We want a benchtop soldering robot with two stations: two heads and two sliding tables in one frame, so the operator loads one side while the other solders. It's for small electronics factories that still solder connectors and wires by hand. We'd sell about 150 a year through dealers, who have to service it with hand tools and parts they can buy anywhere. Parts and labour should stay under $4,500.

Boards are up to 150 mm wide and 200 mm front to back, with joints 20 to 80 mm above the table. Each table takes 8 kg of fixture and work, each head 2.5 kg of iron and special tooling. The table must come out clear of the head for loading. Tables and heads should cross the work at 500 mm/s and return to a joint within 0.1 mm. The iron has to come at a joint from at least 300 degrees around, and you should be able to change its lean by 8 degrees either way without losing the tip's position. Tips run up to 500 °C and must get cleaned without anyone's help. Solder wire is 0.6 to 1.2 mm, fed at up to 40 mm/s, from 1 kg reels (65 wide, 20 bore, 100 across). Tell the operator when it runs out or jams.

It has to fit a bench space 1,300 wide and 800 deep, stay under 950 high with reels on, and weigh no more than 110 kg. There's a normal 220 V outlet and 6 bar air, and plenty of flux smoke. Either stop button must halt all motion on both sides, and a head mustn't drop when power goes. We're a small metalworking shop: two fitters build these, and we can afford a few cheap tools, nothing that needs thousands of machines to pay back.

# The design

**What the two stations have to do**

Each station needs front-to-back, sideways and vertical motion, a turning iron and a wire feed: ten motors in all. The loading position sets the front-to-back stroke. A 200 mm board must come out from under the head and still put every joint under the tip. That takes about 230 mm, and I give Y 300. X also gets 300, because the head must reach a tip cleaner beside the table as well as the board. Z gets 100.

For the drives I estimate 9.2 kg moving on Y with a full table, 10.6 kg on X with a loaded head and a full reel, and 4.6 kg on Z. I size for 5 m/s².

**Moving tables under one fixed beam**

Fixed tables under a moving bridge would tie both heads to the same Y position, so one station would wait for the other. Each table therefore slides, and the heads need only X.

Two separate one-head frames would still fit the 1,300 mm width, but they cost a second beam and two more uprights. One beam on two uprights carries both heads on a shared pair of size 15 rails. At their closest, the head covers are 62 mm apart.

The beam is an extrusion with a closed cell under the rails and an open trench behind for the belts. The cell alone has about 540,000 mm⁴. One loaded head at mid-span bends it by 104 × 890³ / (48 × 69,000 × 540,000) = 0.041 mm. So one head's travel can lower the other by up to about 0.04 mm. Twist adds to that, and both use up part of the 0.1 mm.

**Belts and plain steppers, because of the price**

A ball screw of 10 mm lead needs 3,000 rpm for 500 mm/s, and even 20 mm lead needs 1,500. That is poor ground for a stepper, and servos on six axes don't suit $4,500. A 20-tooth pulley of 3 mm pitch moves 60 mm a turn, so 600 mm/s takes only 600 rpm.

- **X and Y:** 10.6 kg × 5 m/s² = 53 N on X, and Y needs 46 N. The 57 mm motor gives 1.26 N m / 9.55 mm = 132 N at standstill. I count on 70 N at 600 mm/s, to be tested.
- **Z:** 45 N of weight plus 23 N to accelerate makes 68 N, against an expected 85 N at 400 mm/s. A 1.3 N m power-off brake holds 136 N at the belt, three times the weight. A tension spring of 3 to 19 N only eases the motor.
- **R:** 3.4 kg of iron and full tooling at about 40 mm radius needs some 0.57 N m to reach 300 degrees/s in 0.05 s. A 42 mm motor through a 3:1 belt gives about 1 N m.

X, Y and Z share motor size, pulley, idler and belt type, so a dealer stocks one set and a braked motor for Z. Each of these motors shifts 4 mm in slots to tension its belt. Urethane bumpers or sleeved pins end the linear strokes.

**Keeping flux off the guides**

Each Y module is a low extruded bed with two size 12 rails under a fixed cover. The carriage's wings pass under the cover's edges and rise to the table. On the beam, a 6 mm carriage plate leaves through an 8.5 mm slot below the top cover. The openings are narrow, not sealed.

**An iron that turns and leans about its tip**

The tip lies on the axis of a 15 mm hardened shaft in two bearings 43 mm apart. The iron hangs on an arc of 160 mm radius centred on the tip. Two pins in a groove keep that centre while the bolts are slack, so the lean changes by 10 degrees either way from 20. A simple pivot at the clamp would swing the tip off its axis and every joint would need teaching again.

A sprung slide yields 4 mm along the iron. Between heater and barrel, a stainless neck 6 mm long with a 0.5 mm wall passes 16 W/(m K) × 11.8 mm² / 6 mm = 0.03 W/K. That should keep the slide below 70 °C, to be tested.

**Feeding wire that may buckle**

A hardened, toothed knife edge drives the wire and pricks it to the flux core. Opposite it, a grooved roller on a sprung arm centres the wire, and a screw sets the gap for 0.6 to 1.2 mm. At 300 degrees/s the 18.8 mm pitch circle feeds 49 mm/s. A ring sensor at the inlet sees the wire's end. Wire that buckles touches an insulated copper ring at the outlet and signals a jam.

**Metalwork for 150 machines**

- **Extrusions:** 6063, from six modest dies. One 30 × 120 section serves side rails and uprights. Lengths are sawn, then rail seats, holes and the cleaner box's mouth are machined.
- **Plates and blocks:** mostly 6061, laser-cut or milled, and anodised. Dowels locate the main joints, with one reamed hole and one slot, so two fitters need no alignment jigs there.
- **Deck:** 10 mm aluminium, about 13 kg. Steel of equal stiffness would be 6.9 mm and 27 kg, taking the machine from 95 to about 108 kg and using up the mass margin.
- **Head covers, console and ribs:** steel sheet, laser-cut and bent, with clinch nuts where the sheet needs a thread.
- **Wheel pins, rollers and the iron's barrel:** turned stainless steel.
- **Pendant shells:** moulded ABS, the one place where I use moulds, since a folded box with 31 keys is poor to hold. Walls have 1.5 degrees of draft, and the plug window closes on 5 degree faces, so neither mould needs slides.

Motors, drivers, guides, belts, bearings, heaters, supplies and switches are catalogue parts.

**Power, stops and leads**

Two 350 W supplies and two 150 W heaters can deliver 1,000 W. I expect the machine to draw 650 W, or 3 A at 220 V before power factor, against the 6.3 A inlet fuse; the peak current is to be tested. Both stop buttons are in series with each station's relay, so either cuts all ten drivers and closes both Z brakes.

Mains crosses the ribs in its own bushed holes. Head leads climb inside the upright, run along the beam and enter a drag chain. The iron's lead has a plug behind the feeder. Air passes a filter regulator and one valve per station to a nozzle over the cleaner box, and a drawer catches the dross.

**Building and servicing it**

The fitters join deck, ribs, side rails and uprights, then build the Y modules on the deck. The beam follows with its drives. Heads are built on the bench and hung with four screws each. Console, rear panel and electrics come next, with supplies, drivers and boards hanging under the deck and wired from below. Floor, controllers, cleaners and pendants finish the machine.

**Check against the brief**

- **Space:** met. 1,174 mm wide over the controllers; about 780 deep from air filter to coiled pendant leads, if the mains plug is an angled one; about 850 high with reels.
- **Mass:** met as drawn, 95 of 110 kg.
- **Board and joint height:** met. The tip covers 150 × 200 mm on both tables and works from 14 to 114 mm above them.
- **Loading:** met. A 200 mm board stops 15 mm in front of the head cover, with the iron turned sideways. Nothing yet keeps the operator's hands from the other, working head; a screen between the stations has to be worked out.
- **Loads, 8 and 2.5 kg:** the drives are sized for them with the load centred; to be tested.
- **Speed:** designed for 600 mm/s, to be tested under load.
- **Return within 0.1 mm:** to be tested. A full motor step is 0.3 mm, so this relies on microstepping and low friction.
- **Approach:** met, 340 degrees at the normal lean. At the lowest joints the iron's plate reaches 45 mm out below the cleaner's top, and the wire's tube about 55 mm. Each cleaner stands 38 mm from its table, which leaves 98 - 75 + 38 = 61 mm from the edge of a 150 mm board. For this the right table stands 27 mm nearer the middle than the left one; at equal distances it would have 61 - 27 = 34 mm, and neither iron nor needle could point outward there. With 8 degrees less lean, the soft tube can brush the cleaner's edge, so the needle must swing towards the iron by as much; whether it fits there has to be worked out. Leaned further, the left iron's rotation is held over the last 40 mm of X.
- **Lean:** range met, 10 degrees either way. The groove's 0.03 mm of play over pins 18 mm apart can shift the tip by 0.03 × 167 / 18 = 0.3 mm, three times the allowed 0.1 mm, so keeping its position is missed. The pins must stand 60 mm apart, for 0.03 × 167 / 60 = 0.08 mm, which takes a wider clamp, a longer arc, and the iron's plate moved behind the arc, where the clamp can't hit it. How the longer arc then swings clear of uprights and cleaners has to be worked out.
- **Tip at 500 °C and unattended cleaning:** heater, controller and cleaner are provided; to be tested.
- **Wire size and feed:** met by geometry, 0.6 to 1.2 mm and 49 mm/s. Empty and jam signals are to be tested.
- **Reels:** met; a 100 mm reel clears the head by 116 - 50 - 55 = 11 mm, and the feeder by more.
- **Mains and air:** 220 V and up to 6 bar are met; whether the 6.3 A fuse carries the peak is to be tested.
- **Flux smoke:** not shown. Guides and sensors behind the unsealed openings are to be tested in it, and the base's air slots need filters.
- **Stops and power loss:** partly missed. The brakes hold both heads up once closed; the drop until then is to be tested. Either button cuts all drivers, but tables and heads coast until friction or a bumper stops them, so the stopping distance is to be tested. The heaters stay on, and a broken Z belt would bypass the brake. A delayed relay must let the motion board brake all axes, in 0.6 / 5 = 0.12 s, before it cuts the drivers, and the stop must switch off both heaters. Which relay still cuts the drivers when its own delay fails or a contact welds, and how the stop reaches the heaters' mains, has to be worked out. Each Z slide weighs 45 N and needs a second belt that can hold it alone if the first breaks; Z then no longer shares its pulley and idler with X and Y. Where the second belt runs in the head has to be worked out.
- **Hand tools and standard spares:** hand tools met, except that the pressed-in bearings need a vice or a press. Spares partly missed: the toothed feed wheel, its roller, their gears, the iron's neck, and the motion and pendant boards are our own parts. Would you accept a spare set of these packed with each machine? The electrics are reached from below, so a dealer must raise or tip 95 kg, and easy service is missed. They must move to where they can be reached with the machine standing; their place, cooling and leads have to be worked out.
- **Cost:** not costed. Parts and labour must be priced against $4,500, and six dies and two moulds against 150 machines a year.

Two more faults stay open. Without encoders, a lost step goes unnoticed until the next homing, so the motion board must check its count at the home sensors after every board. And the thin neck is the iron's weak link: a stalled X drive pushing 132 N at the tip puts 132 × 73 / 20.8 = 463 MPa into it and will bend it. The iron's mount must give way sideways first; how has to be worked out.

The model below still lacks seven changes I call for above: the groove pins 60 mm apart, the delayed stop that also switches off the heaters, the second Z belts, electrics within reach on a standing machine, an iron mount that gives way, the air filters, and the screen between the stations. I won't release it until they are worked out and drawn in, the cost is known and you have answered about the spares.

design.py (build123d, millimetres) builds the pieces and their assembly, and ends with product, the parts list, where each made piece names the folder of its shop programs. Its other words: bodies: what moves as one, the first standing still; joins: how the copies of a body hold; joints: a tree, each at 0 in the pose drawn; stops: copies that meet at the end of a range; couples: gears, screws, belts and cables; springs: their two ends; cables: drawn only; order: each copy with the way it comes from, and how far; show: about six seconds of the product at work; slings: cloth or cord fast to two bodies; carries: the load of its use; yearly: how many are made in a year; spec: the ratings, loads, sizes and flows of such a product; drives: what moves each axis; tools: tool points with their payload. Part 1 of 6:

FILE: design.py
"""Dual-head, dual-table benchtop soldering robot: two X-Y-Z-R stations in one frame."""

import math
from contextlib import contextmanager
from functools import cache, partial

from build123d import *


RIGHT, LEFT, BACK, FRONT, UP, DOWN = (1, 0, 0), (-1, 0, 0), (0, 1, 0), (0, -1, 0), (0, 0, 1), (0, 0, -1)
HANDS = {"left": -1, "right": 1}

# ---------------------------------------------------------------- screws and sheet
PITCH = {3: 0.5, 4: 0.7, 5: 0.8, 8: 1.25, 12: 1}  # ISO metric; M12 is fine
CLEARANCE = {3: 3.4, 4: 4.5, 5: 5.5, 8: 9}
CAP_HEAD = {3: 5.5, 4: 7, 5: 8.5, 8: 13}  # ISO 4762
BUTTON_HEAD = {3: 5.7, 4: 7.6, 5: 9.5, 8: 14}  # ISO 7380
SUNK_HEAD = {3: 6.72, 4: 8.96}  # ISO 10642
KEY = {3: 2.5, 4: 3, 5: 4, 8: 6}
COUNTERBORE = {3: (6, 3), 4: (8, 4.2), 5: (9.5, 6), 8: (14, 8.2)}
CLINCH = {3: (4.2, 6.3, 1.5), 4: (5.4, 7.9, 2), 8: (10.5, 12.7, 5.5)}  # hole, body, height
DRILL_POINT = 0.3  # of the diameter
THIN, SHEET = 1.5, 2
DOWEL_D, DOWEL_L, DOWEL_GRIP = 4, 10, 5  # ISO 2338
DOWEL_SLOT = (5, 4.03)
REAM_STOCK, REAM_RUN_OUT = 0.2, 0.5

# ---------------------------------------------------------------- base (z from its underside)
HALF_WIDTH, FOOT_H, BASE_H, DECK_T = 475, 45, 120, 10
DECK_Y = (-246, 308)
DECK_Z = FOOT_H + BASE_H
POST_W, POST_D, POST_WALL = 30, 120, 3  # one extrusion for side rails and uprights
PORTS, PORT_BOSS, PORT_WEB = (22, 98), 14, 8  # M8 screw ports
POST_DOWEL_X, DECK_SEAM_X, DECK_SEAM = 11, 20, (1, 0.3)
SLOT_MOUTH, SLOT_ROOM, SLOT_LIP, SLOT_FLOOR = 8, 16, 2.5, 8.5
INNER_X, POST_X = HALF_WIDTH - POST_W, HALF_WIDTH - POST_W / 2
RIB_Y, RIB_FLANGE, RIB_TAB = (-185, 5, 185), 30, 14
RIB_WINDOWS, RIB_WINDOW, RIB_WINDOW_Z, RIB_WINDOW_R = (-380, -270, -160, -50, 50, 160, 270, 380), (70, 50), 52, 12  # for 24 V and signals
MAINS_X, MAINS_Z, MAINS_CLIP_X, MAINS_CLIP_Z = 325, 59, (-215, 0, 215), 91  # 220 V has holes of its own
DECK_SCREW_X, FLOOR_SCREW_X, FOOT_X = (-275, -175, 148, 248), (-330, -110, 110, 330), (-390, 390)
FOOT_D, FOOT_TOP_D, FOOT_STUD = 50, 44, 14
NOSE_Y, NOSE_Z, CHIN_Y, BROW_Y, CONSOLE_FOOT_Y = -310, 55, -296, -267, -262
SLOPE_RUN = BROW_Y - NOSE_Y  # the panel slopes at 45 degrees
CONSOLE = [(DECK_Y[0], BASE_H), (BROW_Y, BASE_H), (NOSE_Y, BASE_H - SLOPE_RUN), (NOSE_Y, NOSE_Z), (CHIN_Y, NOSE_Z), (CHIN_Y, 0), (CONSOLE_FOOT_Y, 0)]
CONSOLE_SCREWS = [(x, y, 0) for x in (-POST_X, POST_X) for y in (-284, -270)]
CHEEK_SEAT = 15  # under the M8 heads
PANEL_FIRST, PANEL_PITCH, PANEL_PLACES, STOP_PLACE = 162, 50, 6, 4
BUTTON_HOLE, STOP_HOLE = 19.2, 16.2
ROCKER_X, ROCKER_Z, ROCKER_CUT = {"green": 314, "red": 396}, 22, (28, 22)  # KCD4 cut-out
DSUB_X, DSUB_Z, DSUB_CUT, DSUB_SHELL, DSUB_FLANGE, DSUB_PITCH = {-1: 50, 1: 23}, 24, (20, 11), (16.5, 8), (31, 12.5), 25  # D-sub 9
FRONT_LIP_H, LIP_H, LIP_SCREW_Z, LIP_SCREW_X = 12, 20, 13, (-300, 0, 300)
DRIVERS = {"Y": (60, "large"), "X": (140, "large"), "Z": (220, "large"), "R": (300, "small"), "feed": (380, "small")}
DRIVER_Y, DRIVER_SIZE = -90, {"large": (34, 118, 76), "small": (21, 86, 55)}
DRIVER_PITCH = {"large": 112, "small": 79}
SUPPLY_AT, SUPPLY_SIZE, SUPPLY_HOLES = (320, 95), (215, 115, 30), (227, 50)
BOARD_AT, BOARD_SIZE, BOARD_HOLES, BOARD_T, STANDOFF_H = (110, 95), (160, 100), (150, 90), 1.6, 8
BOARD_PLUGS = {"supply": (66, 8), "pendant": (-66, -8), "valve": (-52, 42), "brake": (-31, 42), "drives": (-20, 42), "ready": (-9, 42), "buttons": (30, -42), "stop": (52, -42), "feeder": (63, 42)}
BOARD_PLUGS |= {axis: (-58 + 15 * k, -42) for k, axis in enumerate(DRIVERS)} | {f"{axis} home": (5 + 15 * k, 42) for k, axis in enumerate("YXZR")}
VALVE_AT, TEE_AT, RELAY_AT, TERMINALS_AT = {"left": (95, 257), "right": (152, 257)}, (123.5, 204, 62), (25, 257), (-130, 235)
FUSES_AT, EARTH_BAR_AT = (15, 95), (-66, 257)
EARTH_AT, CONSOLE_STUD, REAR_STUD = (-100, 225), (-20, -280), (-90, 62)  # earth studs
EAR_PITCH, EAR_T, UNIT_THREAD = 70, 3, 6.2  # the electrics hang under the deck on ears
FAN_X, FAN_Z, FAN_SIZE, FAN_T, FAN_HOLES = 370, 62, 80, 25, 71.5
INLET_AT, INLET_CUT, INLET_PITCH = (-130, 62), (28, 48), 38  # fused IEC C14
SEPARATOR_AT, SEPARATOR_PITCH = (60, 100), 30
HOSE_PORTS, GROMMET_HOLE, BUSH_HOLE = {"in": (130, 75), "left": (-300, 100), "right": (300, 100)}, 10, 20
LOOM_Y, LOOM_Z, LOOM_HOLE, LOOM_INLET, LOOM_SLEEVE_L = 100, 60, 23, 32, 33  # the way up into each upright

# ---------------------------------------------------------------- belt drives (z from the wall that carries them)
PULLEY_TEETH, BELT_PITCH, PULLEY_D, FLANGE_D, FLANGE_T, IDLER_FLANGE_T = 20, 3, 18.34, 24, 0.5, 0.8
BELT_W, BELT_T, BELT_PLANE, BELT_SAG = 9, 1.3, 6, 1  # the slack run stands off by BELT_SAG
PULLEY_SPAN, PULLEY_HUB, PULLEY_SCREW_Z, PULLEY_HOLE = (0.5, 11.5), (16, -7.5), -3.5, 25
PIN_STUB_L, PIN_D, PIN_COLLAR_H, IDLER_STUB_L = 4, 5, 1, 3.5
IDLER_PIN, ROLLER_PIN = (PIN_D, -0.02, 12, 7.4, "695"), (6, 0.03, 9, 6.8, "685")  # seat, the stub's oversize, flange, collar, bearings
CLAMP_L, CLAMP_FOOT, CLAMP_TOP, JAW_T, BELT_PLATE_T = 38, 1.2, 18.5, 8, 2.5  # the belt's two ends butt in the clamp's middle
TOOTH_D, TOOTH_H, CLAMP_TEETH, HEEL_H, HEEL_W = 2, 1.2, 12, 1.2, 2  # HTD 3M; the jaws close 0.1 into the belt's back
STRAP_Z, STRAP_SCREWS, CLAMP_EDGE = 13.5, (-9, 9), -7  # the screws pull between belt and heel
CLAMP_SCREWS = [(-3.3, y) for y in (-14, 14)]
BIG_MOTOR, BIG_HOLES, BIG_PILOT, BIG_SHAFT, BIG_FLANGE = (56.4, 56), 47.14, 38.1, (8, 25), 5  # NEMA 23
BRAKE_SIZE = (56, 14.5)
SMALL_MOTOR, SMALL_HOLES, SMALL_PILOT, SMALL_SHAFT = (42.3, 48), 31, 22, (5, 24)  # NEMA 17
TAKE_UP = 4  # a motor shifts this far to tension its belt
GUIDES = {  # rail width, rail height, hole pitch, screw, seat; block width, length, top, holes across and along, thread depth
    15: (15, 12.5, 60, 4, 7.2, 34, 57, 24, (26, 26), 6),  # EGH15CA on EGR15U
    12: (12, 8, 25, 3, 3.5, 27, 34.7, 13, (20, 15), 3.5),  # MGN12C
    9: (9, 6.5, 20, 3, 3, 20, 29, 10, (15, 10), 3),  # MGN9C
}
SENSOR_HOLES, SENSOR_TAB = (8, 16), 2.5
FLAG_SIZE, FLAG_SCREWS, FIN_T = (12, 24, 18), (-7, 7), 2
BUFFER_D, BUFFER_M, BUFFER_STUD = 16, 8, 10  # the Z slide strikes these pins from the side
BUMPER_D, BUMPER_L, BUMPER_STUD = 10, 12, 6
X_BUMPER_D, X_BUMPER_L = 12, 18  # a head meets one bumper, a table two
RAIL_SHOULDER, SEAT_STOCK = (3, 2), 0.5  # one rail of a pair lies against a milled shoulder

# ---------------------------------------------------------------- Y modules (x from their middle, z from the deck)
MODULE_X, MODULE_W, MODULE_H, MODULE_Y, END_T = {"left": 225, "right": 198}, 120, 29, (-242, 292), 6  # both tables clear their cleaners by 38
BED_T, BED_EDGE, BED_PORT = 4, 10, (46, 6)
COVER_T, COVER_EDGE, COVER_PORT = 2, 7, (55, 3.5)  # the port lies 3.5 under the top
Y_COVER_T, Y_COVER_EDGE, COVER_GROOVES, COVER_GROOVE, END_HOLE_Z = 4, 9, (-30, 30), (3, 0.5), 12.5
Y_RAIL_X, Y_RAIL_L, Y_RAIL_MID, Y_RAIL_HOLES, Y_BLOCK_Y = 27, 420, -31, 17, 32
Y_IDLER, Y_MOTOR, Y_SENSOR, Y_LEAD_HOLE, Y_DOWELS = -221, 256, 166, 221, (-190, 195)
Y_TRAVEL, TABLE_Y = (-180, 120), {"left": 43, "right": 103}
CARRIAGE_L, CARRIAGE_T, RISER_X, WING_Z, WEB_X = 100, 6, (62, 72), (11, 18), (42, 49.5)
CARRIAGE_Z = BED_T + GUIDES[12][7]
Y_BUMPER_X, Y_BUMPER_Z, CLAMP_WINDOW_X = sum(WEB_X) / 2, 17, 38
Y_STOP, Y_STOP_L, Y_STOP_FOOT, Y_STOP_SCREW = Y_TRAVEL[1] + CARRIAGE_L / 2 + BUMPER_L, 20, (23, 41), (32, 8)
TABLE_SIZE, TABLE_Z, TABLE_GRID, TABLE_SCREWS = (196, 160, 8), 37, (5, 4, 40), (134, 64)

# ---------------------------------------------------------------- uprights and beam (beam: y from its front wall, z from its underside)
UPRIGHT_Y, UPRIGHT_H = 40, 372
TIE_PLATE, TIE_Z, TIE_PITCH, TIE_SLOT = (5, 118, 108), 243, 90, (32, 45)  # z from the deck
BEAM_Y, BEAM_Z, BEAM_HALF = UPRIGHT_Y + THIN, DECK_Z + UPRIGHT_H, HALF_WIDTH - THIN
BEAM_FLOOR, BEAM_WALL, BEAM_REAR, BEAM_LIP, BEAM_H = 4, 3, 5, 75.5, 84
SHELF_Z, SHELF_T, SHELF_Y = 53, 6, 89
BEAM_TOP = BEAM_H + COVER_EDGE
BEAM_PORTS, COVER_POST = ((8, 8), (111, 8), (8, 42)), (7, 35)
END_CAP_W, FACE_Z, FACE_SCREWS, FACE_HOLE = 34, 3, ((468, 25), (468, 56), (455, 17)), (455, 80)
X_RAIL_Y, X_RAIL_L, X_RAIL_HOLES, X_BLOCK_X, X_LANE = (21.5, 79), 912, 15, 29.5, 50
X_MOTOR, X_IDLER, X_DRIVE_Z, X_MOTOR_LEAD = 430, 40, 45, (365, 20)
X_TRAVEL, HEAD_X = {"left": (80, 380), "right": (92, 392)}, {"left": -170, "right": 95}  # both shafts stand left of their heads' middles
# The arc swings clear of both uprights at the drawn tilt; tilted further, the left R is held by a soft limit over the last 40 of X
X_SENSOR = {side: outer + 4 for side, (_, outer) in X_TRAVEL.items()}
X_LEAD_HOLE = {side: (x - 30, X_LANE + 5.5) for side, x in X_SENSOR.items()}
X_CARRIAGE_HALF, X_TONGUE_HALF, X_CARRIAGE_Z = 58, 43, SHELF_Z + GUIDES[15][7]
X_WAIST_HALF, X_NOTCH = 16, 21  # the loom stands in these notches
X_STOP_SIZE, X_STOP_Z, X_STOP_SCREWS = (28, 16, 16), 67, (13, 23)
DRIVE_WALL_Y = MODULE_W - BEAM_REAR
X_CLAMP_Y, X_CLAMP_SCREWS = (DRIVE_WALL_Y - CLAMP_TOP, DRIVE_WALL_Y - CLAMP_FOOT), [(x, 108) for x in (-14, 14)]
MOTOR_PLATE, MOTOR_PLATE_SCREWS = (86, 60, 5), (72, 40)
TRUNK_X = 52
CHAIN_W, CHAIN_H, CHAIN_R, CHAIN_WALL, CHAIN_PITCH = 35, 18, 48, 1.5, 20
CHAIN_FIXED_X, CHAIN_LOOP_X, CHAIN_END, CHAIN_SCREWS = 108, {"left": 322, "right": 292}, 10, (-8, 8)

# ---------------------------------------------------------------- heads (y from the back plate's face, z from the cover's lower edge)
HEAD_Y, HEAD_Z, HEAD_W, HEAD_H, HEAD_FRONT, HEAD_R = 18, 521, 110, 290, -83, 4.5
BACK_T, LID_T, HOOD_Z, HOOD_Y = 10, 3, 222, 87
BACK_HALF = HEAD_W / 2 - THIN
COVER_SCREW_Z, HOOD_SCREW_Z, TOP_SCREW_X, BOTTOM_SCREW_X = (12, 82, 180, 216), (245, 267), (-34, -12), (-42, 42)
TOP_VENTS, TOP_VENT, TOP_VENT_Y = (7, 9), (48, 4), 48
BRACKET_Z, BRACKET_H, BRACKET_T = BEAM_Z + X_CARRIAGE_Z + CARRIAGE_T - HEAD_Z, 40, 10
BRACKET_SCREWS, TONGUE_SCREW_X = [(x, BRACKET_Z + z) for x in (-36, 36) for z in (16, 32)], (-20, 0, 20)
BRACKET_DOWELS, TONGUE_DOWEL_X = [(x, BRACKET_Z + 24) for x in (-36, 36)], (-32, 32)
CHAIN_ARM_HALF, CHAIN_ARM_SCREWS = 22, [(x, 157) for x in (-12, 12)]
Z_RAIL_X, Z_RAIL_L, Z_RAIL_MID, Z_RAIL_HOLES = -23, 222, 120, 4
Z_BELT_X, Z_MOTOR, Z_IDLER, Z_SENSOR, Z_LEAD_HOLE = 22, 256, 24, (1, 214), (-23, 264)
SLIDE_Z, Z_TRAVEL, Z_SAFE = 56, (-44, 56), 50  # X traverses at the safe height, over the cleaner
SLIDE_X, SLIDE_H, SLIDE_T, SLIDE_NOTCH = (-52, 48), 120, 8, (20, 20)  # z from the slide's lower edge
Z_BLOCK_Z, Z_CLAMP_Z, Z_FLAG_Z, Z_CLIP = (30, 90), 60, 104, (32, 110)
Z_BUFFERS = ((44, SLIDE_Z + Z_TRAVEL[0] + SLIDE_NOTCH[1] - BUFFER_D / 2), (Z_RAIL_X, SLIDE_Z + Z_TRAVEL[1] + SLIDE_H + BUFFER_D / 2))
SPRING_X, SPRING_TOP, SPRING_FOOT, SPRING_POST = -46.5, 276, 8, (5, 17.5)
SHAFT_X, SHAFT_Y, SHAFT_D, SHAFT_L, SHAFT_TOP = -25, -30, 15, 230, 89  # y from the slide's rear face
HOUSING_HALF, HOUSING_H, HOUSING_SCREWS, HOUSING_SHELF, SPACER_BORE = 24, 50, 18, 6, 22
R_CENTRES, R_TEETH, R_BELT_W, R_BELT_Z, R_BELT_T = 48.3, (60, 20), 6, 12.25, 0.7  # 180 mm belt
COLLAR_D, COLLAR_H, NOSE_D, FLAT_DEPTH, FLAT_L = 24, 8, 19, 0.5, 7
R_RANGE, R_FLAG_R, FLAG_DOWEL, WAVE_H, WAVE_T, WAVE_SQUEEZE = 170, 15.5, (2, 6, 5), 1.5, 0.3, 0.3  # dowel: diameter, length, radius
STOP_PIN_D, STOP_PIN_L, STOP_PIN_R, STOP_PIN_Z = 3, 12, 17.5, -5.5  # a pin in the collar meets one under the housing
HOUSING_DOWELS, KEY_DOWEL_L, KEY_PLAY = ((-19, 44), (19, 7)), 8, 0.04
BEARINGS = {"6902": (15, 28, 7, 19.2), "695": (5, 13, 4, 7.6), "685": (5, 11, 5, 7.1)}  # bore, outside, width, inner ring
BEARING_GRIP, LEAD_IN = 0.012, 0.3  # N7 seats

# ---------------------------------------------------------------- iron mount (origin at the tip; the iron's own z runs up its axis)
TIP_DROP, TILT, TILT_RANGE = 168, 20, 10  # from the shaft's end
ARC_R, ARC_W, ARC_Y, ARC_T, ARC_SPAN, ARC_SCREW = 160, 22, 28, 6, (-16, 26), 2.6  # degrees from upright
GROOVE_R, GROOVE_W, GROOVE_DEPTH, GROOVE_PIN_X = 167, 4.03, 2.5, 9
SHAFT_CLAMP_H, SHAFT_CLAMP_HALF, SHAFT_CLAMP_EAR, PINCH_Y, TAB_T, CLAMP_SLIT = 18, 12.5, 8, -12.5, 10, 1.5
IRON_PLATE_X, IRON_PLATE_Z, IRON_PLATE_T, LUG_Z, LUG_Y = (-13, 21), (60, 170), 5, (97, 103), 12
CUSHION, CUSHION_Z, CUSHION_RAIL_L, CUSHION_SPRING = 4, 78.5, 35, (17, 17.5)
SADDLE_Z, SADDLE_WING_Z, SPLIT, CAP_SCREW_X, CAP_HALF = (65, 91), 84, 0.5, 13.5, 17.5
IRON_FACE_Y = ARC_Y - IRON_PLATE_T
SADDLE_Y = IRON_FACE_Y - GUIDES[9][7]
BARREL_D, BARREL_BORE, BARREL_Z, END_CAP_H, END_CAP_SPIGOT, BOOT_D = 16, 11, (74, 150), 8, 10, 7
BREAK_D, BREAK_Z, BREAK_BORE, BREAK_THREAD_L = 22, (56, 63.5), 7, 8
NECK_D, NECK_Z, NECK_FLANGE_D, HEATER_END, IRON_SOCKET_Z, SOCKET_BORE, SOCKET_GRIP = 8, (67, 73), 14, 105, (100, 114), 11.5, 0.03
ROD_D, ROD_X, ROD_L, ROD_TOP = 4, -29, 68, 98
ROD_CLAMP, ROD_CLAMP_Y = 10, (-6, 11)
NEEDLE_ANGLE, NEEDLE_CLAMP, NEEDLE_END, LINK_L = 62, 46, 62, 20

# ---------------------------------------------------------------- wire feeder (x outward, y from its front, z from the motor's axis)
FEEDER_X, FEEDER_Z, FEEDER_SIZE, FEEDER_WALL = 65, 171, (57, 52, 78), 7
FEEDER_PLATE_X, FEEDER_PLATE_Z, FEEDER_PLATE_T, FEEDER_TAB = (57, 140), (107, 292), 5, (32, 144, 214)  # from the head's middle
FEEDER_TAB_SCREWS, FEEDER_SCREWS = [(42, z) for z in (154, 204)], [(x, z) for x in (28, 43) for z in (-35.5, 35.5)]
FEEDER_LEAD_HOLE = (FEEDER_X + 28, FEEDER_Z + 26)
FEEDER_PLATE_HOLE = (80, 214)
IRON_PLUG_AT, IRON_PLUG_M, IRON_PLUG_L, IRON_CLIP = (96, 168), 12, 30, (50, 158)  # GX12, behind the feeder plate
SOCKET_STAND, SOCKET_BRACKET, SOCKET_SCREWS = 16, (22, 20), [(v, 13) for v in (-5.5, 5.5)]  # width and foot
FEEDER_LID_SCREWS = [(x, z) for x in (3.5, 53.5) for z in (-14, 19)]
FEED_AXIS_Y, PIVOT_Y, PIVOT_Z, PINCH_OPEN = 30, 10, -27, 2.5
PIVOT_L, PIVOT_BORE, PIVOT_NOSE = 60, 5.1, 7.5
WIRE_X, WIRE_Y = 72.3, 19.7  # a 1 mm wire just touches the notching wheel
ARM_X, ARM_W, ARM_FOOT, ARM_TOP, GAP_SCREW_Z = (57.3, 64.3), 10, 6, 36, 31.2
LEVER_X, LEVER_T, LEVER_L, LEVER_HUB = (11, 19), 6, 31, 9.6
LEVER_PLAY, ROLLER_RELIEF = 0.1, 0.5  # the lever's slot holds the roller's vee opposite the knife edge and its face off the drive gear
GEAR_MODULE, GEAR_TEETH, GEAR_BACKLASH, GEAR_W, GEAR_BORE, WHEEL_D, WHEEL_W = 0.8, 25, 0.08, 4, 14, 20.2, 6
WIRE_GROOVE, GEAR_GRIP = (1.2, 0.35), 0.04  # a vee centres the wire, and the gap screw opens the nip for wire of 0.6 to 1.2
BLADE_MODULE, BLADE_TEETH, BLADE_BACKLASH, BLADE_W, BLADE_EDGE, BLADE_HUB = 0.4, 47, 0.2, 1.4, 0.2, 7.3
GUIDE_Z, GUIDE_SIZE, GUIDE_Y, GUIDE_SCREW_Y, NOZZLE_D, NOZZLE_Z, TUBE_GRIP = 25, (21, 22, 16), 16, (27, 34), 5, (8, 38), 8
NOZZLE_TIP, NOZZLE_MOUTH, NOZZLE_BORE, JAM_RING = 4, 3, 1.4, (6.5, 8, 7)
SPINDLE_AT, SPINDLE_D, SPINDLE_L, SPOOL_COLLAR_D = (116, 280), 12, 72, 16  # a 1 kg reel, 65 wide with a bore of 20, is lifted over the collar and hangs behind it

# ---------------------------------------------------------------- temperature controllers (origin at the middle of the front)
CASE_SIZE, CASE_Y, CASE_Z, CASE_FLANGE = (112, 170, 270), 45, 339, 13
CASE_SCREWS = [(x, z) for x in (-49, 49) for z in (-127, 34, 127)]
DISPLAY_Z, DISPLAY_CUT, KEYS_Z, KEYS_X, KEY_HOLE, POWER_AT, POWER_CUT = 76, (54, 28), 40, (-19, 0, 19), 8.2, (31, -33), (12.9, 19.2)
CASE_STUD, FRONT_STUD = (CASE_SIZE[1] / 2, 42), (-30, 0)  # earth studs
MODULE_SIZE, MODULE_HOLES, MODULE_Z = (80, 120, 130), (60, 110), -50  # heater power module

# ---------------------------------------------------------------- tip cleaners (z from the shelf's top)
SHELF_TOP, SHELF_SPAN_X, SHELF_SPAN_Y, CLEANER_SHELF_T = 214, (334, 444), (-64, 103), 6
BAR_SIZE, BAR_Y, SHELF_SCREW_Y = (16, 170, 20), -22, (-8, 46)
SHELF_SLOT_L, SHELF_HOLE = 17, (348, 90)
CLEANER_X, CLEANER_Y, CLEANER_SIZE, CLEANER_WALL, MOUTH = {"left": -386, "right": 359}, -52, (50, 140, 75), 2, (30, 54, 14)
CLEANER_FOOT_T, CLEANER_FOOT_LIP, CLEANER_FOOT_SCREW = 3, 10, (11, 5.5)
DUCT_TOP, DRAWER_W, DRAWER_TOP, KNOB_Z = 15, 45, 58, 44  # the hose runs under the dross drawer
CLEANER_END_T, HOSE_AT, STAND_X, STAND_Z, STAND_SIZE, STAND_ROD_Y = 8, (-12, 9), -10, 41, (28, 18, 14), -12
STAND_ROD_L, AIR_NOZZLE_Z, AIR_NOZZLE_L, AIR_NOZZLE_WALL, CROSS_PITCH, AIR_NOZZLE_TURN = 52, 77, 46, 1, 10, 55
SPOUT_Z, SPOUT_R, SPOUT_ANGLE, SPOUT_L = 11, 10, 40, 5  # bent down into the box

# ---------------------------------------------------------------- pendants (origin at the plug end, on the deck)
PENDANT_AT = {"left": (-76, -262, 1), "right": (48, -247, 4)}
PENDANT_EDGE = [(39, 0, 9), (39, 70, 40), (55, 106, 22), (55, 212, 18)]
PENDANT_H, PENDANT_SPLIT, PENDANT_WALL, PENDANT_BOARD_Z, DRAFT, BOSS_FILLET = 32, 12, 2.5, 22.4, 1.5, 0.7
PENDANT_SCREWS, PENDANT_BOARD_EDGE = [(s * x, y) for s in (-1, 1) for x, y in ((28, 15), (44, 120), (44, 196))], [(35, 9, 3), (35, 74, 6), (50, 110, 6), (50, 203, 8)]
SCREEN_Y, SCREEN = 166, (64, 43)
KEY_PITCH, KEY_SIZE, KEY_FIRST, KEY_ROWS = (15.5, 13.5), (12, 9.5), 31, 8
KEY_SPOTS = [((c - 1.5) * KEY_PITCH[0], KEY_FIRST + r * KEY_PITCH[1]) for r in range(KEY_ROWS - 1) for c in range(4)]
KEY_SPOTS += [(c * 1.5 * KEY_PITCH[0], KEY_FIRST + (KEY_ROWS - 1) * KEY_PITCH[1]) for c in (-1, 0, 1)]
KEY_WEB, KEY_PIP_Z = 0.6, 2.4
PENDANT_SOCKET_Z, PENDANT_PLUG_Y = 12, 24
PENDANT_SOCKET_WALL, SHUT_OFF = 1.5, 5  # degrees where steel shuts on steel


# ================================================================ features
def grid(a, b):
    """The corners of a rectangle a x b about the origin."""
    return [(i * a / 2, j * b / 2) for i in (-1, 1) for j in (-1, 1)]


def row(count, pitch, middle=0):
    return [middle + (k - (count - 1) / 2) * pitch for k in range(count)]


def about(size, middle=0):
    return (middle - size / 2, middle + size / 2)


def handed(hand, span):
    return tuple(sorted(hand * v for v in span))


def both_sides(half):
    """A symmetric outline from its right half."""
    return half + [(-p[0], *p[1:]) for p in reversed(half)]


def facing(point, way):
    """A place at point whose z runs along way."""
    return Plane(origin=tuple(point), z_dir=tuple(way)).location


def outline(corners):
    """A face through corners (u, v), or (u, v, radius) where one is rounded."""
    spots, pieces = [Vector(*c[:2]) for c in corners], []
    for k, (p, corner) in enumerate(zip(spots, corners)):
        radius = corner[2] if len(corner) > 2 else 0
        if radius:
            a, b = (spots[k - 1] - p).normalized(), (spots[(k + 1) % len(spots)] - p).normalized()
            half = math.acos(a.dot(b)) / 2
            pieces.append((p + a * (radius / math.tan(half)), p + (a + b).normalized() * (radius / math.sin(half) - radius), p + b * (radius / math.tan(half))))
        else:
            pieces.append((p,))
    edges = [Edge.make_three_point_arc(*piece) for piece in pieces if len(piece) == 3]
    edges += [Edge.make_line(a[-1], b[0]) for a, b in zip(pieces, pieces[1:] + pieces[:1]) if (a[-1] - b[0]).length > 1e-6]
    face = Face(Wire(edges))
    return face if face.normal_at().Z > 0 else -face


def oblong(u, v, r=0):
    return [(u[0], v[0], r), (u[1], v[0], r), (u[1], v[1], r), (u[0], v[1], r)]


def prism(axis, corners, span, mode=Mode.ADD):
    """Extrudes an outline, in (y, z), (x, z) or (x, y), over span along X, Y or Z."""
    plane = {"X": Plane.YZ.offset(min(span)), "Y": Plane.XZ.offset(-max(span)), "Z": Plane.XY.offset(min(span))}[axis]
    with BuildSketch(plane) as sketch:
        add(outline(corners))
    extrude(sketch.sketch, amount=abs(span[1] - span[0]), dir=plane.z_dir, mode=mode)


def block(x, y, z, mode=Mode.ADD):
    with Locations((sum(x) / 2, sum(y) / 2, sum(z) / 2)):
        Box(abs(x[1] - x[0]), abs(y[1] - y[0]), abs(z[1] - z[0]), mode=mode)


def boss(spots, way, d, length, mode=Mode.ADD):
    with Locations(*[facing(p, way) for p in spots]):
        Cylinder(d / 2, length, align=(Align.CENTER, Align.CENTER, Align.MIN), mode=mode)


def turned(profile, mode=Mode.ADD):
    """Revolves a profile of (diameter, z) about Z."""
    with BuildSketch(Plane.XZ) as sketch:
        add(outline([(d / 2, *rest) for d, *rest in profile]))
    revolve(sketch.sketch, Axis.Z, mode=mode)


def fold_section(path, t, r):
    """The section of a sheet that lies to the left of path, with inside radius r at each bend."""
    spots = [Vector(*p) for p in path]
    ways = [(b - a).normalized() for a, b in zip(spots, spots[1:])]
    near, far = [], []
    for p, a, b in zip(spots, ways[:1] + ways, ways + ways[-1:]):
        q, turn = p + Vector(-a.Y - b.Y, a.X + b.X) * (t / (1 + a.dot(b))), a.cross(b).Z
        radii = (0, 0) if abs(turn) < 1e-9 else (r + t, r) if turn > 0 else (r, r + t)
        near.append((p.X, p.Y, radii[0]))
        far.append((q.X, q.Y, radii[1]))
    return near + far[::-1]


def folded(axis, path, t, span, r=None):
    prism(axis, fold_section(path, t, r or t), span)


def hole(spots, way, d, depth, blind=False, thread=0, thread_depth=0, seat=None, sink=0, ream=False):
    """Holes from spots along way: d to depth, with a thread, a counterbore (d, depth) or a countersink at the mouth."""
    steps = [(size, deep) for size, deep in (seat or (0, 0), (thread, thread_depth), (d, depth)) if size]
    steps += [(d - REAM_STOCK, depth + REAM_RUN_OUT)] * (ream and blind)
    profile, z = [(0, 0)], 0
    for size, deep in steps:
        if deep > z:
            profile += [(size / 2, z), (size / 2, deep)]
            z = deep
    if sink:
        profile[1:2] = [(sink / 2, 0), (profile[1][0], sink / 2 - profile[1][0])]
    profile.append((0, z + blind * DRILL_POINT * steps[-1][0]))
    tool = Solid.revolve(Face(Wire.make_polygon([(r, 0, z) for r, z in profile])), 360, Axis.Z)
    with Locations(*[facing(p, way) for p in spots]):
        add(tool, mode=Mode.SUBTRACT)


def tapped(spots, way, m, depth, blind=False):
    hole(spots, way, m - PITCH[m], depth + 2 * PITCH[m] * blind, blind, m, depth)


def cleared(spots, way, m, depth, head=None):
    """Clearance holes, counterbored for a "cap" head or countersunk for a "sunk" one."""
    hole(spots, way, CLEARANCE[m], depth, seat=COUNTERBORE[m] if head == "cap" else None, sink=SUNK_HEAD[m] if head == "sunk" else 0)


def reamed(spots, way, d, depth, blind=False):
    hole(spots, way, d, depth, blind, sink=d + 0.6, ream=True)


def dowel_holes(spots, way, depth=DOWEL_GRIP + 0.5):
    reamed(spots, way, DOWEL_D, depth, True)


def slots(plane, spots, length, width, depth, turn=0):
    """Round-ended slots, length overall, cut from plane against its normal."""
    with BuildSketch(plane) as sketch:
        with Locations(*spots):
            SlotOverall(length, width, rotation=turn)
    extrude(sketch.sketch, amount=depth, dir=-plane.z_dir, mode=Mode.SUBTRACT)


def dowel_slot(spot, way, along, depth, blind=False):
    """For the second dowel of a pair: it sets the angle only, and takes up the scatter of their distance."""
    face = Plane(origin=spot, x_dir=along, z_dir=-Vector(way))
    slots(face, [(0, 0)], *DOWEL_SLOT, depth)
    with BuildSketch(face) as mouth:
        SlotOverall(*[v + 2 * LEAD_IN for v in DOWEL_SLOT])
    extrude(mouth.sketch, amount=LEAD_IN, dir=way, taper=45, mode=Mode.SUBTRACT)


def dowel_pair(spots, way, depth=DOWEL_GRIP + 0.5, blind=True):
    """Goes over two dowels that stand in another piece: a reamed hole, and a slot that points at it."""
    first, second = spots
    reamed([first], way, DOWEL_D, depth, blind)
    dowel_slot(second, way, Vector(second) - Vector(first), depth, blind)


def windows(plane, spots, size, depth, r=0.5):
    with BuildSketch(plane) as sketch:
        with Locations(*spots):
            RectangleRounded(*size, r)
    extrude(sketch.sketch, amount=depth, dir=-plane.z_dir, mode=Mode.SUBTRACT)


def front_at(y):
    return Plane.XZ.offset(-y)


def involute_teeth(module, teeth, backlash):
    """The face of a 20 degree spur gear with a tooth on +x."""
    pitch = module * teeth / 2
    base, root, tip = pitch * math.cos(math.radians(20)), pitch - 1.25 * module, pitch + module
    unwound = lambda r: math.tan(a := math.acos(min(base / r, 1))) - a
    half = lambda r: (math.pi * module / 2 - backlash) / (2 * pitch) + unwound(pitch) - unwound(r)
    spot = lambda r, angle: (r * math.cos(angle), r * math.sin(angle))
    edges, step = [], 2 * math.pi / teeth
    for a in (k * step for k in range(teeth)):
        edges += [Edge.make_three_point_arc(*[spot(r, a + s * half(r)) for r in (root, pitch, tip)]) for s in (-1, 1)]
        edges += [Edge.make_line(spot(tip, a - half(tip)), spot(tip, a + half(tip))), Edge.make_line(spot(root, a + half(root)), spot(root, a + step - half(root)))]
    return Face(Wire(edges))


# ================================================================ base
def post_section():
    """30 x 120 with two M8 ports, a T-slot in one edge and fine grooves in the other."""
    with BuildSketch() as section:
        add(outline(oblong(about(POST_W), (0, POST_D), 1)))
        add(outline(oblong(about(POST_W - 2 * POST_WALL), (POST_WALL, POST_D - SLOT_FLOOR - POST_WALL), 1)), mode=Mode.SUBTRACT)
        with Locations(*[(0, v) for v in PORTS]):
            Rectangle(POST_W, PORT_WEB)
            Circle(PORT_BOSS / 2)
            Circle((8 - PITCH[8]) / 2, mode=Mode.SUBTRACT)
        add(outline(oblong(about(SLOT_ROOM), (POST_D - SLOT_FLOOR, POST_D - SLOT_LIP), 1)), mode=Mode.SUBTRACT)
        with Locations((0, POST_D)):
            Rectangle(SLOT_MOUTH, SLOT_FLOOR, mode=Mode.SUBTRACT)
        with Locations(*[(u, -0.4) for u in row(4, 5)]):
            Circle(0.8, mode=Mode.SUBTRACT)
    return section.sketch


def upright_dowels(hand):
    return [(-hand * POST_DOWEL_X, UPRIGHT_Y + v, BASE_H) for v in PORTS]


def make_side_rail(hand):
    inner, outward, bolts = -hand * POST_W / 2, (hand, 0, 0), [UPRIGHT_Y + v for v in PORTS]
    with BuildPart() as part:
        with BuildSketch(front_at(DECK_Y[1])):
            add(post_section())
        extrude(amount=DECK_Y[1] - DECK_Y[0])
        for y, way in zip(DECK_Y, (BACK, FRONT)):
            tapped([(0, y, z) for z in PORTS], way, 8, 20, True)
        tapped([(inner, y + RIB_TAB, z) for y in RIB_Y for z in PORTS], outward, 5, 10, True)
        hole([(0, y, 0) for y in bolts], UP, 14, PORTS[1] + 7.5, True)  # key way to the upright's screws
        cleared([(0, y, BASE_H) for y in bolts], DOWN, 8, SLOT_FLOOR + POST_WALL)
        dowel_pair(upright_dowels(hand), DOWN)
        hole([(0, LOOM_Y, BASE_H)], DOWN, LOOM_HOLE, BASE_H - PORTS[1] + PORT_BOSS / 2)
        hole([(inner, LOOM_Y, LOOM_Z)], outward, LOOM_INLET, POST_WALL)
    return part.part


def y_rail_screws():
    return [(x, y) for x in (-Y_RAIL_X, Y_RAIL_X) for y in row(Y_RAIL_HOLES, GUIDES[12][2], Y_RAIL_MID)[::2]]


Y_STOP_SCREWS = [(x, Y_STOP + Y_STOP_SCREW[1]) for x in about(2 * Y_STOP_SCREW[0])]


def make_deck():
    top = Plane.XY.offset(DECK_T)
    with BuildPart() as part:
        block(about(2 * INNER_X - 0.4), DECK_Y, (0, DECK_T))
        for x in (-MODULE_X["left"], MODULE_X["right"]):  # all under the Y beds
            slots(top, [(x, Y_MOTOR)], BIG_PILOT + 0.3 + TAKE_UP, BIG_PILOT + 0.3, DECK_T, 90)
            slots(top, [(x + u, Y_MOTOR + v) for u, v in grid(BIG_HOLES, BIG_HOLES)], CLEARANCE[4] + TAKE_UP, CLEARANCE[4], DECK_T, 90)
            tapped([(x + u, y, DECK_T) for u, y in y_rail_screws()], DOWN, 3, DECK_T)
            tapped([(x + u, y, DECK_T) for u, y in Y_STOP_SCREWS], DOWN, 5, DECK_T)
            dowel_holes([(x, y, DECK_T) for y in Y_DOWELS], DOWN, DOWEL_L - BED_T + 0.5)
            cleared([(x, Y_IDLER, DECK_T)], DOWN, 3, DECK_T)
            hole([(x, Y_LEAD_HOLE, DECK_T)], DOWN, GROMMET_HOLE, DECK_T)
        tapped([(x, y + RIB_FLANGE / 2, DECK_T) for x in DECK_SCREW_X for y in RIB_Y], DOWN, 5, DECK_T)
        tapped([(*p, 0) for p in unit_screws()], UP, 4, UNIT_THREAD, True)
        tapped([(*p, 0) for p in pair_of(BOARD_AT, BOARD_HOLES)], UP, 3, UNIT_THREAD + 0.6, True)
        block(about(DECK_SEAM[0], DECK_SEAM_X), DECK_Y, (DECK_T - DECK_SEAM[1], DECK_T), Mode.SUBTRACT)
    return part.part


def make_rib():
    """A Z section across the base: the deck lies on its top flange, the floor and the feet hang under the other."""
    top = BASE_H - DECK_T
    with BuildPart() as part:
        folded("X", [(RIB_FLANGE, top), (0, top), (0, SHEET + SHEET), (-RIB_FLANGE, SHEET + SHEET)], SHEET, about(2 * INNER_X - 10))
        folded("Z", [(-INNER_X, 2 * RIB_TAB), (-INNER_X, 0), (INNER_X, 0), (INNER_X, 2 * RIB_TAB)], SHEET, (PORTS[0] - 10, PORTS[1] + 6.5))
        windows(front_at(0), [(x, RIB_WINDOW_Z) for x in RIB_WINDOWS], RIB_WINDOW, SHEET, RIB_WINDOW_R)
        hole([(x, 0, MAINS_Z) for x in about(2 * MAINS_X)], BACK, BUSH_HOLE, SHEET)
        hole([(x, 0, MAINS_CLIP_Z) for x in MAINS_CLIP_X], BACK, CLINCH[3][0], SHEET)
        cleared([(x, RIB_FLANGE / 2, top) for x in DECK_SCREW_X], DOWN, 5, SHEET)
        for hand in (-1, 1):
            cleared([(hand * INNER_X, RIB_TAB, z) for z in PORTS], (-hand, 0, 0), 5, SHEET)
        hole([(x, -RIB_FLANGE / 2, SHEET) for x in FLOOR_SCREW_X], UP, CLINCH[4][0], SHEET)
        hole([(x, -RIB_FLANGE / 2, SHEET) for x in FOOT_X], UP, CLINCH[8][0], SHEET)
    return part.part


def unit_screws():
    """Of drivers, supplies, valves, relays, fuse blocks, earth bar and terminal block."""
    drivers = [(h * x, DRIVER_Y + s * DRIVER_PITCH[size] / 2) for h in (-1, 1) for x, size in DRIVERS.values() for s in (-1, 1)]
    eared = [*VALVE_AT.values(), EARTH_BAR_AT, *[(h * x, y) for h in (-1, 1) for x, y in (RELAY_AT, FUSES_AT)]]
    return drivers + pair_of(SUPPLY_AT, SUPPLY_HOLES) + [(x, v) for x, y in eared for v in about(EAR_PITCH, y)] + [(x, TERMINALS_AT[1]) for x in about(EAR_PITCH, TERMINALS_AT[0])]


def pair_of(middle, holes):
    return [(h * middle[0] + u, middle[1] + v) for h in (-1, 1) for u, v in grid(*holes)]


def make_floor():
    front = CONSOLE_FOOT_Y + 1
    with BuildPart() as part:  # a plain cover that goes on last, over the feet
        folded("X", [(front, FRONT_LIP_H), (front, 0), (DECK_Y[1], 0), (DECK_Y[1], LIP_H)], SHEET, about(2 * INNER_X - 1))
        slots(Plane.XY.offset(SHEET), [(h * x + u, DRIVER_Y) for h in (-1, 1) for x in row(4, 80, 220) for u in (-10, 0, 10)], 90, 4, SHEET, 90)
        cleared([(x, y - RIB_FLANGE / 2, 0) for x in FLOOR_SCREW_X for y in RIB_Y], UP, 4, SHEET)
        hole([(x, y - RIB_FLANGE / 2, 0) for x in FOOT_X for y in RIB_Y[::2]], UP, FOOT_D + 2, SHEET)
        hole([(*EARTH_AT, 0)], UP, 4, SHEET)
        hole([(x, DECK_Y[1], LIP_SCREW_Z) for x in LIP_SCREW_X], FRONT, CLINCH[4][0], SHEET)
    return part.part


def fan_screws():
    return [(h * FAN_X + u, FAN_Z + v) for h in (-1, 1) for u, v in grid(FAN_HOLES, FAN_HOLES)]


REAR_NUTS = {m: [(x, at[1]) for x in about(pitch, at[0])] for m, at, pitch in ((3, INLET_AT, INLET_PITCH), (4, SEPARATOR_AT, SEPARATOR_PITCH))}


def make_rear_panel():
    with BuildPart() as part:
        prism("Y", oblong(about(2 * HALF_WIDTH), (0, BASE_H), 2), (0, SHEET))
        for u in row(9, 8):
            slots(front_at(0), [(h * FAN_X + u, FAN_Z) for h in (-1, 1)], round(2 * math.sqrt(38**2 - u**2)), 5, SHEET, 90)
        windows(front_at(0), [INLET_AT], INLET_CUT, SHEET, 2)
        cleared([(x, 0, z) for x in (-POST_X, POST_X) for z in PORTS], BACK, 8, SHEET)
        cleared([(x, 0, z) for x, z in fan_screws() + [(x, LIP_SCREW_Z) for x in LIP_SCREW_X]], BACK, 4, SHEET)
        hole([(x, 0, z) for x, z in HOSE_PORTS.values()], BACK, GROMMET_HOLE, SHEET)
        for m, spots in REAR_NUTS.items():
            hole([(x, 0, z) for x, z in spots], BACK, CLINCH[m][0], SHEET)
        hole([(REAR_STUD[0], 0, REAR_STUD[1])], BACK, 4, SHEET)
    return part.part


PANEL = Plane(origin=(0, (BROW_Y + NOSE_Y) / 2, BASE_H - SLOPE_RUN / 2), x_dir=RIGHT, z_dir=(0, -1, 1))


def panel_places(hand, stop):
    return [hand * (PANEL_FIRST + k * PANEL_PITCH) for k in range(PANEL_PLACES) if (k == STOP_PLACE) == stop]


def make_console():
    with BuildPart() as part:
        folded("X", CONSOLE, THIN, about(2 * HALF_WIDTH))
        for hand in (-1, 1):
            windows(front_at(CHIN_Y), [(hand * x, ROCKER_Z) for x in ROCKER_X.values()], ROCKER_CUT, THIN)
            windows(front_at(CHIN_Y), [(hand * DSUB_X[hand], DSUB_Z)], DSUB_CUT, THIN, 2)
            hole([(x, CHIN_Y, DSUB_Z) for x in about(DSUB_PITCH, hand * DSUB_X[hand])], BACK, 3.2, THIN)
            for stop, d in ((False, BUTTON_HOLE), (True, STOP_HOLE)):
                hole([PANEL.from_local_coords((x, 0, 0)) for x in panel_places(hand, stop)], -PANEL.z_dir, d, THIN)
        cleared(CONSOLE_SCREWS, UP, 4, THIN)
        hole([(*CONSOLE_STUD, 0)], UP, 4, THIN)
    return part.part


def make_cheek():
    """Closes one end of the console and ties it to the side rail."""
    inside = [(y, z, r and max(r, 3) if k == 4 else r and 2) for k, (y, z, r) in enumerate(fold_section(CONSOLE, THIN, THIN)[: len(CONSOLE) - 1 : -1])]
    inside[-1] = (DECK_Y[0], THIN)
    with BuildPart() as part:
        prism("X", inside, about(POST_W))
        hole([(0, NOSE_Y, z) for z in PORTS], BACK, CLEARANCE[8], DECK_Y[0] - NOSE_Y, seat=(COUNTERBORE[8][0], DECK_Y[0] - NOSE_Y - CHEEK_SEAT))
        tapped([(0, y, THIN) for _, y, _ in CONSOLE_SCREWS[:2]], UP, 4, 8, True)
    return part.part


# ================================================================ parts that the belt drives share
def make_wheel_pin(seat, grip, flange, collar, bearings, stub_l=PIN_STUB_L):
    """Stands in its wall up to the flange, pressed or else screwed from behind; it ends short of its two bearings, so that a screw and washer clamp them."""
    top, stub, step = PIN_COLLAR_H + 2 * BEARINGS[bearings][2] - 0.2, seat + grip, PIN_COLLAR_H / 2
    with BuildPart() as part:
        turned([(0, -stub_l), (stub - 0.6, -stub_l), (stub, 0.3 - stub_l), (stub, 0), (flange, 0), (flange, step), (collar, step), (collar, PIN_COLLAR_H),
                (PIN_D, PIN_COLLAR_H), (PIN_D, top - 0.3), (PIN_D - 0.6, top), (0, top)])
        tapped([(0, 0, top)], DOWN, 3, 7 if grip > 0 else top + stub_l, grip > 0)
    return part.part


BELT_FACE = PULLEY_D / 2
BELT_BACK, TOOTH_X, TOOTH_END = BELT_FACE + HEEL_H, BELT_FACE - TOOTH_H + TOOTH_D / 2, BELT_PLANE + BELT_W / 2 + 0.3


def toothed_jaw(thickness):
    """The jaw inside one run of a belt that lies along y, with a groove for each tooth and a heel that the other jaw rests on."""
    face = BELT_FACE
    prism("Y", [(face - thickness, CLAMP_FOOT), (face, CLAMP_FOOT), (face, CLAMP_TOP - HEEL_W), (face + HEEL_H, CLAMP_TOP - HEEL_W), (face + HEEL_H, CLAMP_TOP), (face - thickness, CLAMP_TOP)], about(CLAMP_L))
    boss([(TOOTH_X, y, 0) for y in row(CLAMP_TEETH, BELT_PITCH)], UP, TOOTH_D, TOOTH_END, Mode.SUBTRACT)
    with Locations(*[(TOOTH_X, y, TOOTH_END) for y in row(CLAMP_TEETH, BELT_PITCH)]):
        Sphere(TOOTH_D / 2, mode=Mode.SUBTRACT)


def make_belt_clamp(top):
    """Hangs from a carriage whose underside is at top; the belt plate presses the belt's teeth into it."""
    with BuildPart() as part:
        toothed_jaw(JAW_T)
        block((CLAMP_EDGE, BELT_FACE - JAW_T / 2), about(CLAMP_L), (CLAMP_FOOT, top))
        if top > CLAMP_TOP:
            block((CLAMP_EDGE, BELT_FACE), about(CLAMP_L), (CLAMP_TOP, top))
        tapped([(BELT_FACE, y, STRAP_Z) for y in STRAP_SCREWS], LEFT, 3, 5.5, True)
        tapped([(x, y, top) for x, y in CLAMP_SCREWS], DOWN, 3, 6.5, True)
    return part.part


def make_belt_plate():
    with BuildPart() as part:
        prism("X", oblong(about(CLAMP_L), (CLAMP_FOOT, CLAMP_TOP), 1), (0, BELT_PLATE_T))
        cleared([(0, y, STRAP_Z) for y in STRAP_SCREWS], RIGHT, 3, BELT_PLATE_T)
    return part.part


def make_belt_jaw():
    """Drawn up against the X belt clamp."""
    with BuildPart() as part:
        toothed_jaw(JAW_T)
        tapped([(BELT_FACE, y, STRAP_Z) for y in STRAP_SCREWS], LEFT, 3, JAW_T)
    return part.part


def slit(x, y, z):
    """A saw cut."""
    block(x, y, z, Mode.SUBTRACT)


X_STRAP_SCREWS = [(x, DRIVE_WALL_Y - STRAP_Z) for x in STRAP_SCREWS]


def make_x_belt_clamp():
    """Lies on the belt's back; its ends meet the bumpers."""
    low = X_DRIVE_Z + BELT_BACK
    with BuildPart() as part:
        block(about(CLAMP_L), X_CLAMP_Y, (low, X_CARRIAGE_Z))
        cleared([(*p, X_CARRIAGE_Z) for p in X_STRAP_SCREWS], DOWN, 3, X_CARRIAGE_Z - low)
        tapped([(*p, X_CARRIAGE_Z) for p in X_CLAMP_SCREWS], DOWN, 3, 6.5, True)
    return part.part


def make_x_stop():
    """Lies on the beam's rear wall, at z = 0, with its bumper at x = 0."""
    length, w, h = X_STOP_SIZE
    with BuildPart() as part:
        block((0, length), about(w), (0, h))
        tapped([(0, 0, h / 2)], RIGHT, 4, BUMPER_STUD + 1.1, True)
        tapped([(x, 0, 0) for x in X_STOP_SCREWS], UP, 4, 8.5, True)
    return part.part


def make_home_flag():
    w, length, h = FLAG_SIZE
    with BuildPart() as part:
        block(about(w), about(length), (-11, 0))
        block(about(FIN_T), about(length), (-h, 0))
        tapped([(0, y, 0) for y in FLAG_SCREWS], DOWN, 3, 6.5, True)
    return part.part


# ================================================================ Y modules
def rail_seat(middle, size, level, stock, shoulder=False):
    """The stock that is milled off under a rail, and the shoulder on its low side."""
    (low, high), (w, h) = about(GUIDES[size][0], middle), RAIL_SHOULDER
    if shoulder:
        add(outline(oblong((low - w, low + stock), (level - 1, level + h))))
    if stock:
        add(outline(oblong((low, high), (level - 1, level + stock))))


def bed_section(stock):
    with BuildSketch() as section:
        add(outline(both_sides([(MODULE_W / 2, 0, 0.5), (MODULE_W / 2, BED_EDGE, 0.5), (MODULE_W / 2 - 3, BED_EDGE, 0.5), (MODULE_W / 2 - 3, BED_T, 1),
                                (BED_PORT[0] + 4, BED_T, 1), (BED_PORT[0] + 4, BED_EDGE, 3), (BED_PORT[0] - 4, BED_EDGE, 3), (BED_PORT[0] - 4, BED_T, 1)])))
        for x in (-Y_RAIL_X, Y_RAIL_X):
            rail_seat(x, 12, BED_T, stock, x > 0)
        with Locations(*[(x, BED_PORT[1]) for x in about(2 * BED_PORT[0])]):
            Circle((4 - PITCH[4]) / 2, mode=Mode.SUBTRACT)
    return section.sketch

def make_y_bed(stock=0):
    with BuildPart() as part:
        with BuildSketch(front_at(MODULE_Y[1])):
            add(bed_section(stock))
        extrude(amount=MODULE_Y[1] - MODULE_Y[0])
        for y, way in zip(MODULE_Y, (BACK, FRONT)):
            tapped([(x, y, BED_PORT[1]) for x in about(2 * BED_PORT[0])], way, 4, 10, True)
        cleared([(*p, BED_T) for p in y_rail_screws()], DOWN, 3, BED_T)
        cleared([(*p, BED_T) for p in Y_STOP_SCREWS], DOWN, 5, BED_T)
        dowel_pair([(0, y, BED_T) for y in Y_DOWELS], DOWN, BED_T, False)
        tapped([(0, Y_SENSOR - y, BED_T) for y in SENSOR_HOLES], DOWN, 3, BED_T)
        reamed([(0, Y_IDLER, BED_T)], DOWN, IDLER_PIN[0], BED_T)
        hole([(0, Y_LEAD_HOLE, BED_T)], DOWN, GROMMET_HOLE, BED_T)
        hole([(0, Y_MOTOR, BED_T)], DOWN, PULLEY_HOLE, BED_T)
        hole([(u, Y_MOTOR + v, BED_T + RAIL_SHOULDER[1]) for u, v in grid(BIG_HOLES, BIG_HOLES)], DOWN, 12, BED_T + RAIL_SHOULDER[1])
    return part.part


def cover_section(t, edge, grooves=()):
    """The lid of a Y module or of the beam, with an open M3 port along each edge; its top is at v = 0."""
    half, inner = MODULE_W / 2, COVER_PORT[0] - 3.5
    with BuildSketch() as section:
        add(outline(both_sides([(half, 0, 1), (half, -edge, 0.5), (inner, -edge, 0.5), (inner, -t, 0.5)])))
        with Locations(*[(u, -COVER_PORT[1]) for u in about(2 * COVER_PORT[0])]):
            Circle((3 - PITCH[3]) / 2, mode=Mode.SUBTRACT)
            Rectangle(1.4, edge, align=(Align.CENTER, Align.MAX), mode=Mode.SUBTRACT)
        for u in grooves:
            add(outline(oblong(about(COVER_GROOVE[0], u), about(2 * COVER_GROOVE[1]), 0.3)), mode=Mode.SUBTRACT)
    return section.sketch


def make_y_cover():
    with BuildPart() as part:
        with BuildSketch(front_at(MODULE_Y[1])):
            add(cover_section(Y_COVER_T, Y_COVER_EDGE))
        extrude(amount=MODULE_Y[1] - MODULE_Y[0])
        for y, way in zip(MODULE_Y, (BACK, FRONT)):
            tapped([(x, y, -COVER_PORT[1]) for x in about(2 * COVER_PORT[0])], way, 3, 9, True)
    return part.part


def make_y_end_plate():
    with BuildPart() as part:
        prism("Y", oblong(about(MODULE_W), (0, MODULE_H), 1), (-END_T, 0))
        cleared([(x, -END_T, BED_PORT[1]) for x in about(2 * BED_PORT[0])], BACK, 4, END_T)
        hole([(x, -END_T, END_HOLE_Z) for x in about(2 * BED_PORT[0])], BACK, 3, END_T)
        cleared([(x, -END_T, MODULE_H - COVER_PORT[1]) for x in about(2 * COVER_PORT[0])], BACK, 3, END_T)
    return part.part


def block_screws(size, middles):
    return [(x + u, y + v) for x, y in middles for u, v in grid(*GUIDES[size][8])]


Y_BLOCKS = grid(2 * Y_RAIL_X, 2 * Y_BLOCK_Y)


def make_y_carriage():
    """Its wings pass under the cover's edges and rise to the table; the fin underneath trips the home sensor."""
    top = CARRIAGE_Z + CARRIAGE_T
    half = [(WEB_X[0], CARRIAGE_Z), (WEB_X[0], WING_Z[0]), (RISER_X[1], WING_Z[0]), (RISER_X[1], TABLE_Z), (RISER_X[0], TABLE_Z), (RISER_X[0], WING_Z[1]), (WEB_X[1], WING_Z[1]), (WEB_X[1], top)]
    with BuildPart() as part:
        prism("Y", both_sides(half), about(CARRIAGE_L))
        block(about(FIN_T), (CARRIAGE_L / 2 - 18, CARRIAGE_L / 2), (WING_Z[0], CARRIAGE_Z))
        prism("Z", oblong((BELT_FACE - JAW_T - 0.3, CLAMP_WINDOW_X), about(CLAMP_L + 3), 2.2), (CARRIAGE_Z, top), Mode.SUBTRACT)  # a key reaches the belt plate's screws
        cleared([(*p, top) for p in block_screws(12, Y_BLOCKS) + CLAMP_SCREWS], DOWN, 3, CARRIAGE_T, "cap")
        for y, way in zip(about(CARRIAGE_L), (BACK, FRONT)):
            tapped([(x, y, Y_BUMPER_Z) for x in about(2 * Y_BUMPER_X)], way, 4, BUMPER_STUD + 1.1, True)
        tapped([(*p, TABLE_Z) for p in grid(*TABLE_SCREWS)], DOWN, 4, 10, True)
    return part.part


def make_y_stop():
    """Bridges the belt; the carriage's rear bumpers meet its ends."""
    (inner, outer), end, top = Y_STOP_FOOT, Y_BUMPER_X + BUMPER_D / 2, CARRIAGE_Z + CARRIAGE_T
    with BuildPart() as part:
        prism("Y", both_sides([(inner, CARRIAGE_Z), (inner, BED_T), (outer, BED_T), (outer, WING_Z[0]), (end, WING_Z[0]), (end, top)]), (Y_STOP, Y_STOP + Y_STOP_L))
        cleared([(*p, top) for p in Y_STOP_SCREWS], DOWN, 5, top - BED_T, "cap")
    return part.part


def make_table():
    w, d, t = TABLE_SIZE
    columns, rows, pitch = TABLE_GRID
    with BuildPart() as part:
        with BuildSketch():
            RectangleRounded(w, d, 2)
        extrude(amount=t)
        tapped([(x, y, t) for x in row(columns, pitch) for y in row(rows, pitch)], DOWN, 4, t)  # for the fixture
        cleared([(*p, t) for p in grid(*TABLE_SCREWS)], DOWN, 4, t, "cap")
    return part.part


# ================================================================ uprights and beam
BAR_Z = SHELF_TOP - CLEANER_SHELF_T - BAR_SIZE[2] / 2


def make_upright(hand):
    inner, outward = -hand * POST_W / 2, (hand, 0, 0)
    with BuildPart() as part:
        with BuildSketch():
            add(post_section())
        extrude(amount=UPRIGHT_H)
        for z, way in ((0, UP), (UPRIGHT_H, DOWN)):
            tapped([(0, y, z) for y in PORTS], way, 8, 23, True)
            dowel_holes([(-hand * POST_DOWEL_X, y, z) for y in PORTS], way, DOWEL_L - BEAM_FLOOR + 0.5)
        cleared([(inner, y, z) for y in PORTS for z in about(TIE_PITCH, TIE_Z)], outward, 4, POST_W)
        tapped([(inner, y, BAR_Z - DECK_Z) for y in PORTS], outward, 5, 10.5, True)
        hole([(-inner, POST_D / 2, TIE_Z)], (-hand, 0, 0), BUSH_HOLE, POST_WALL)
    return part.part
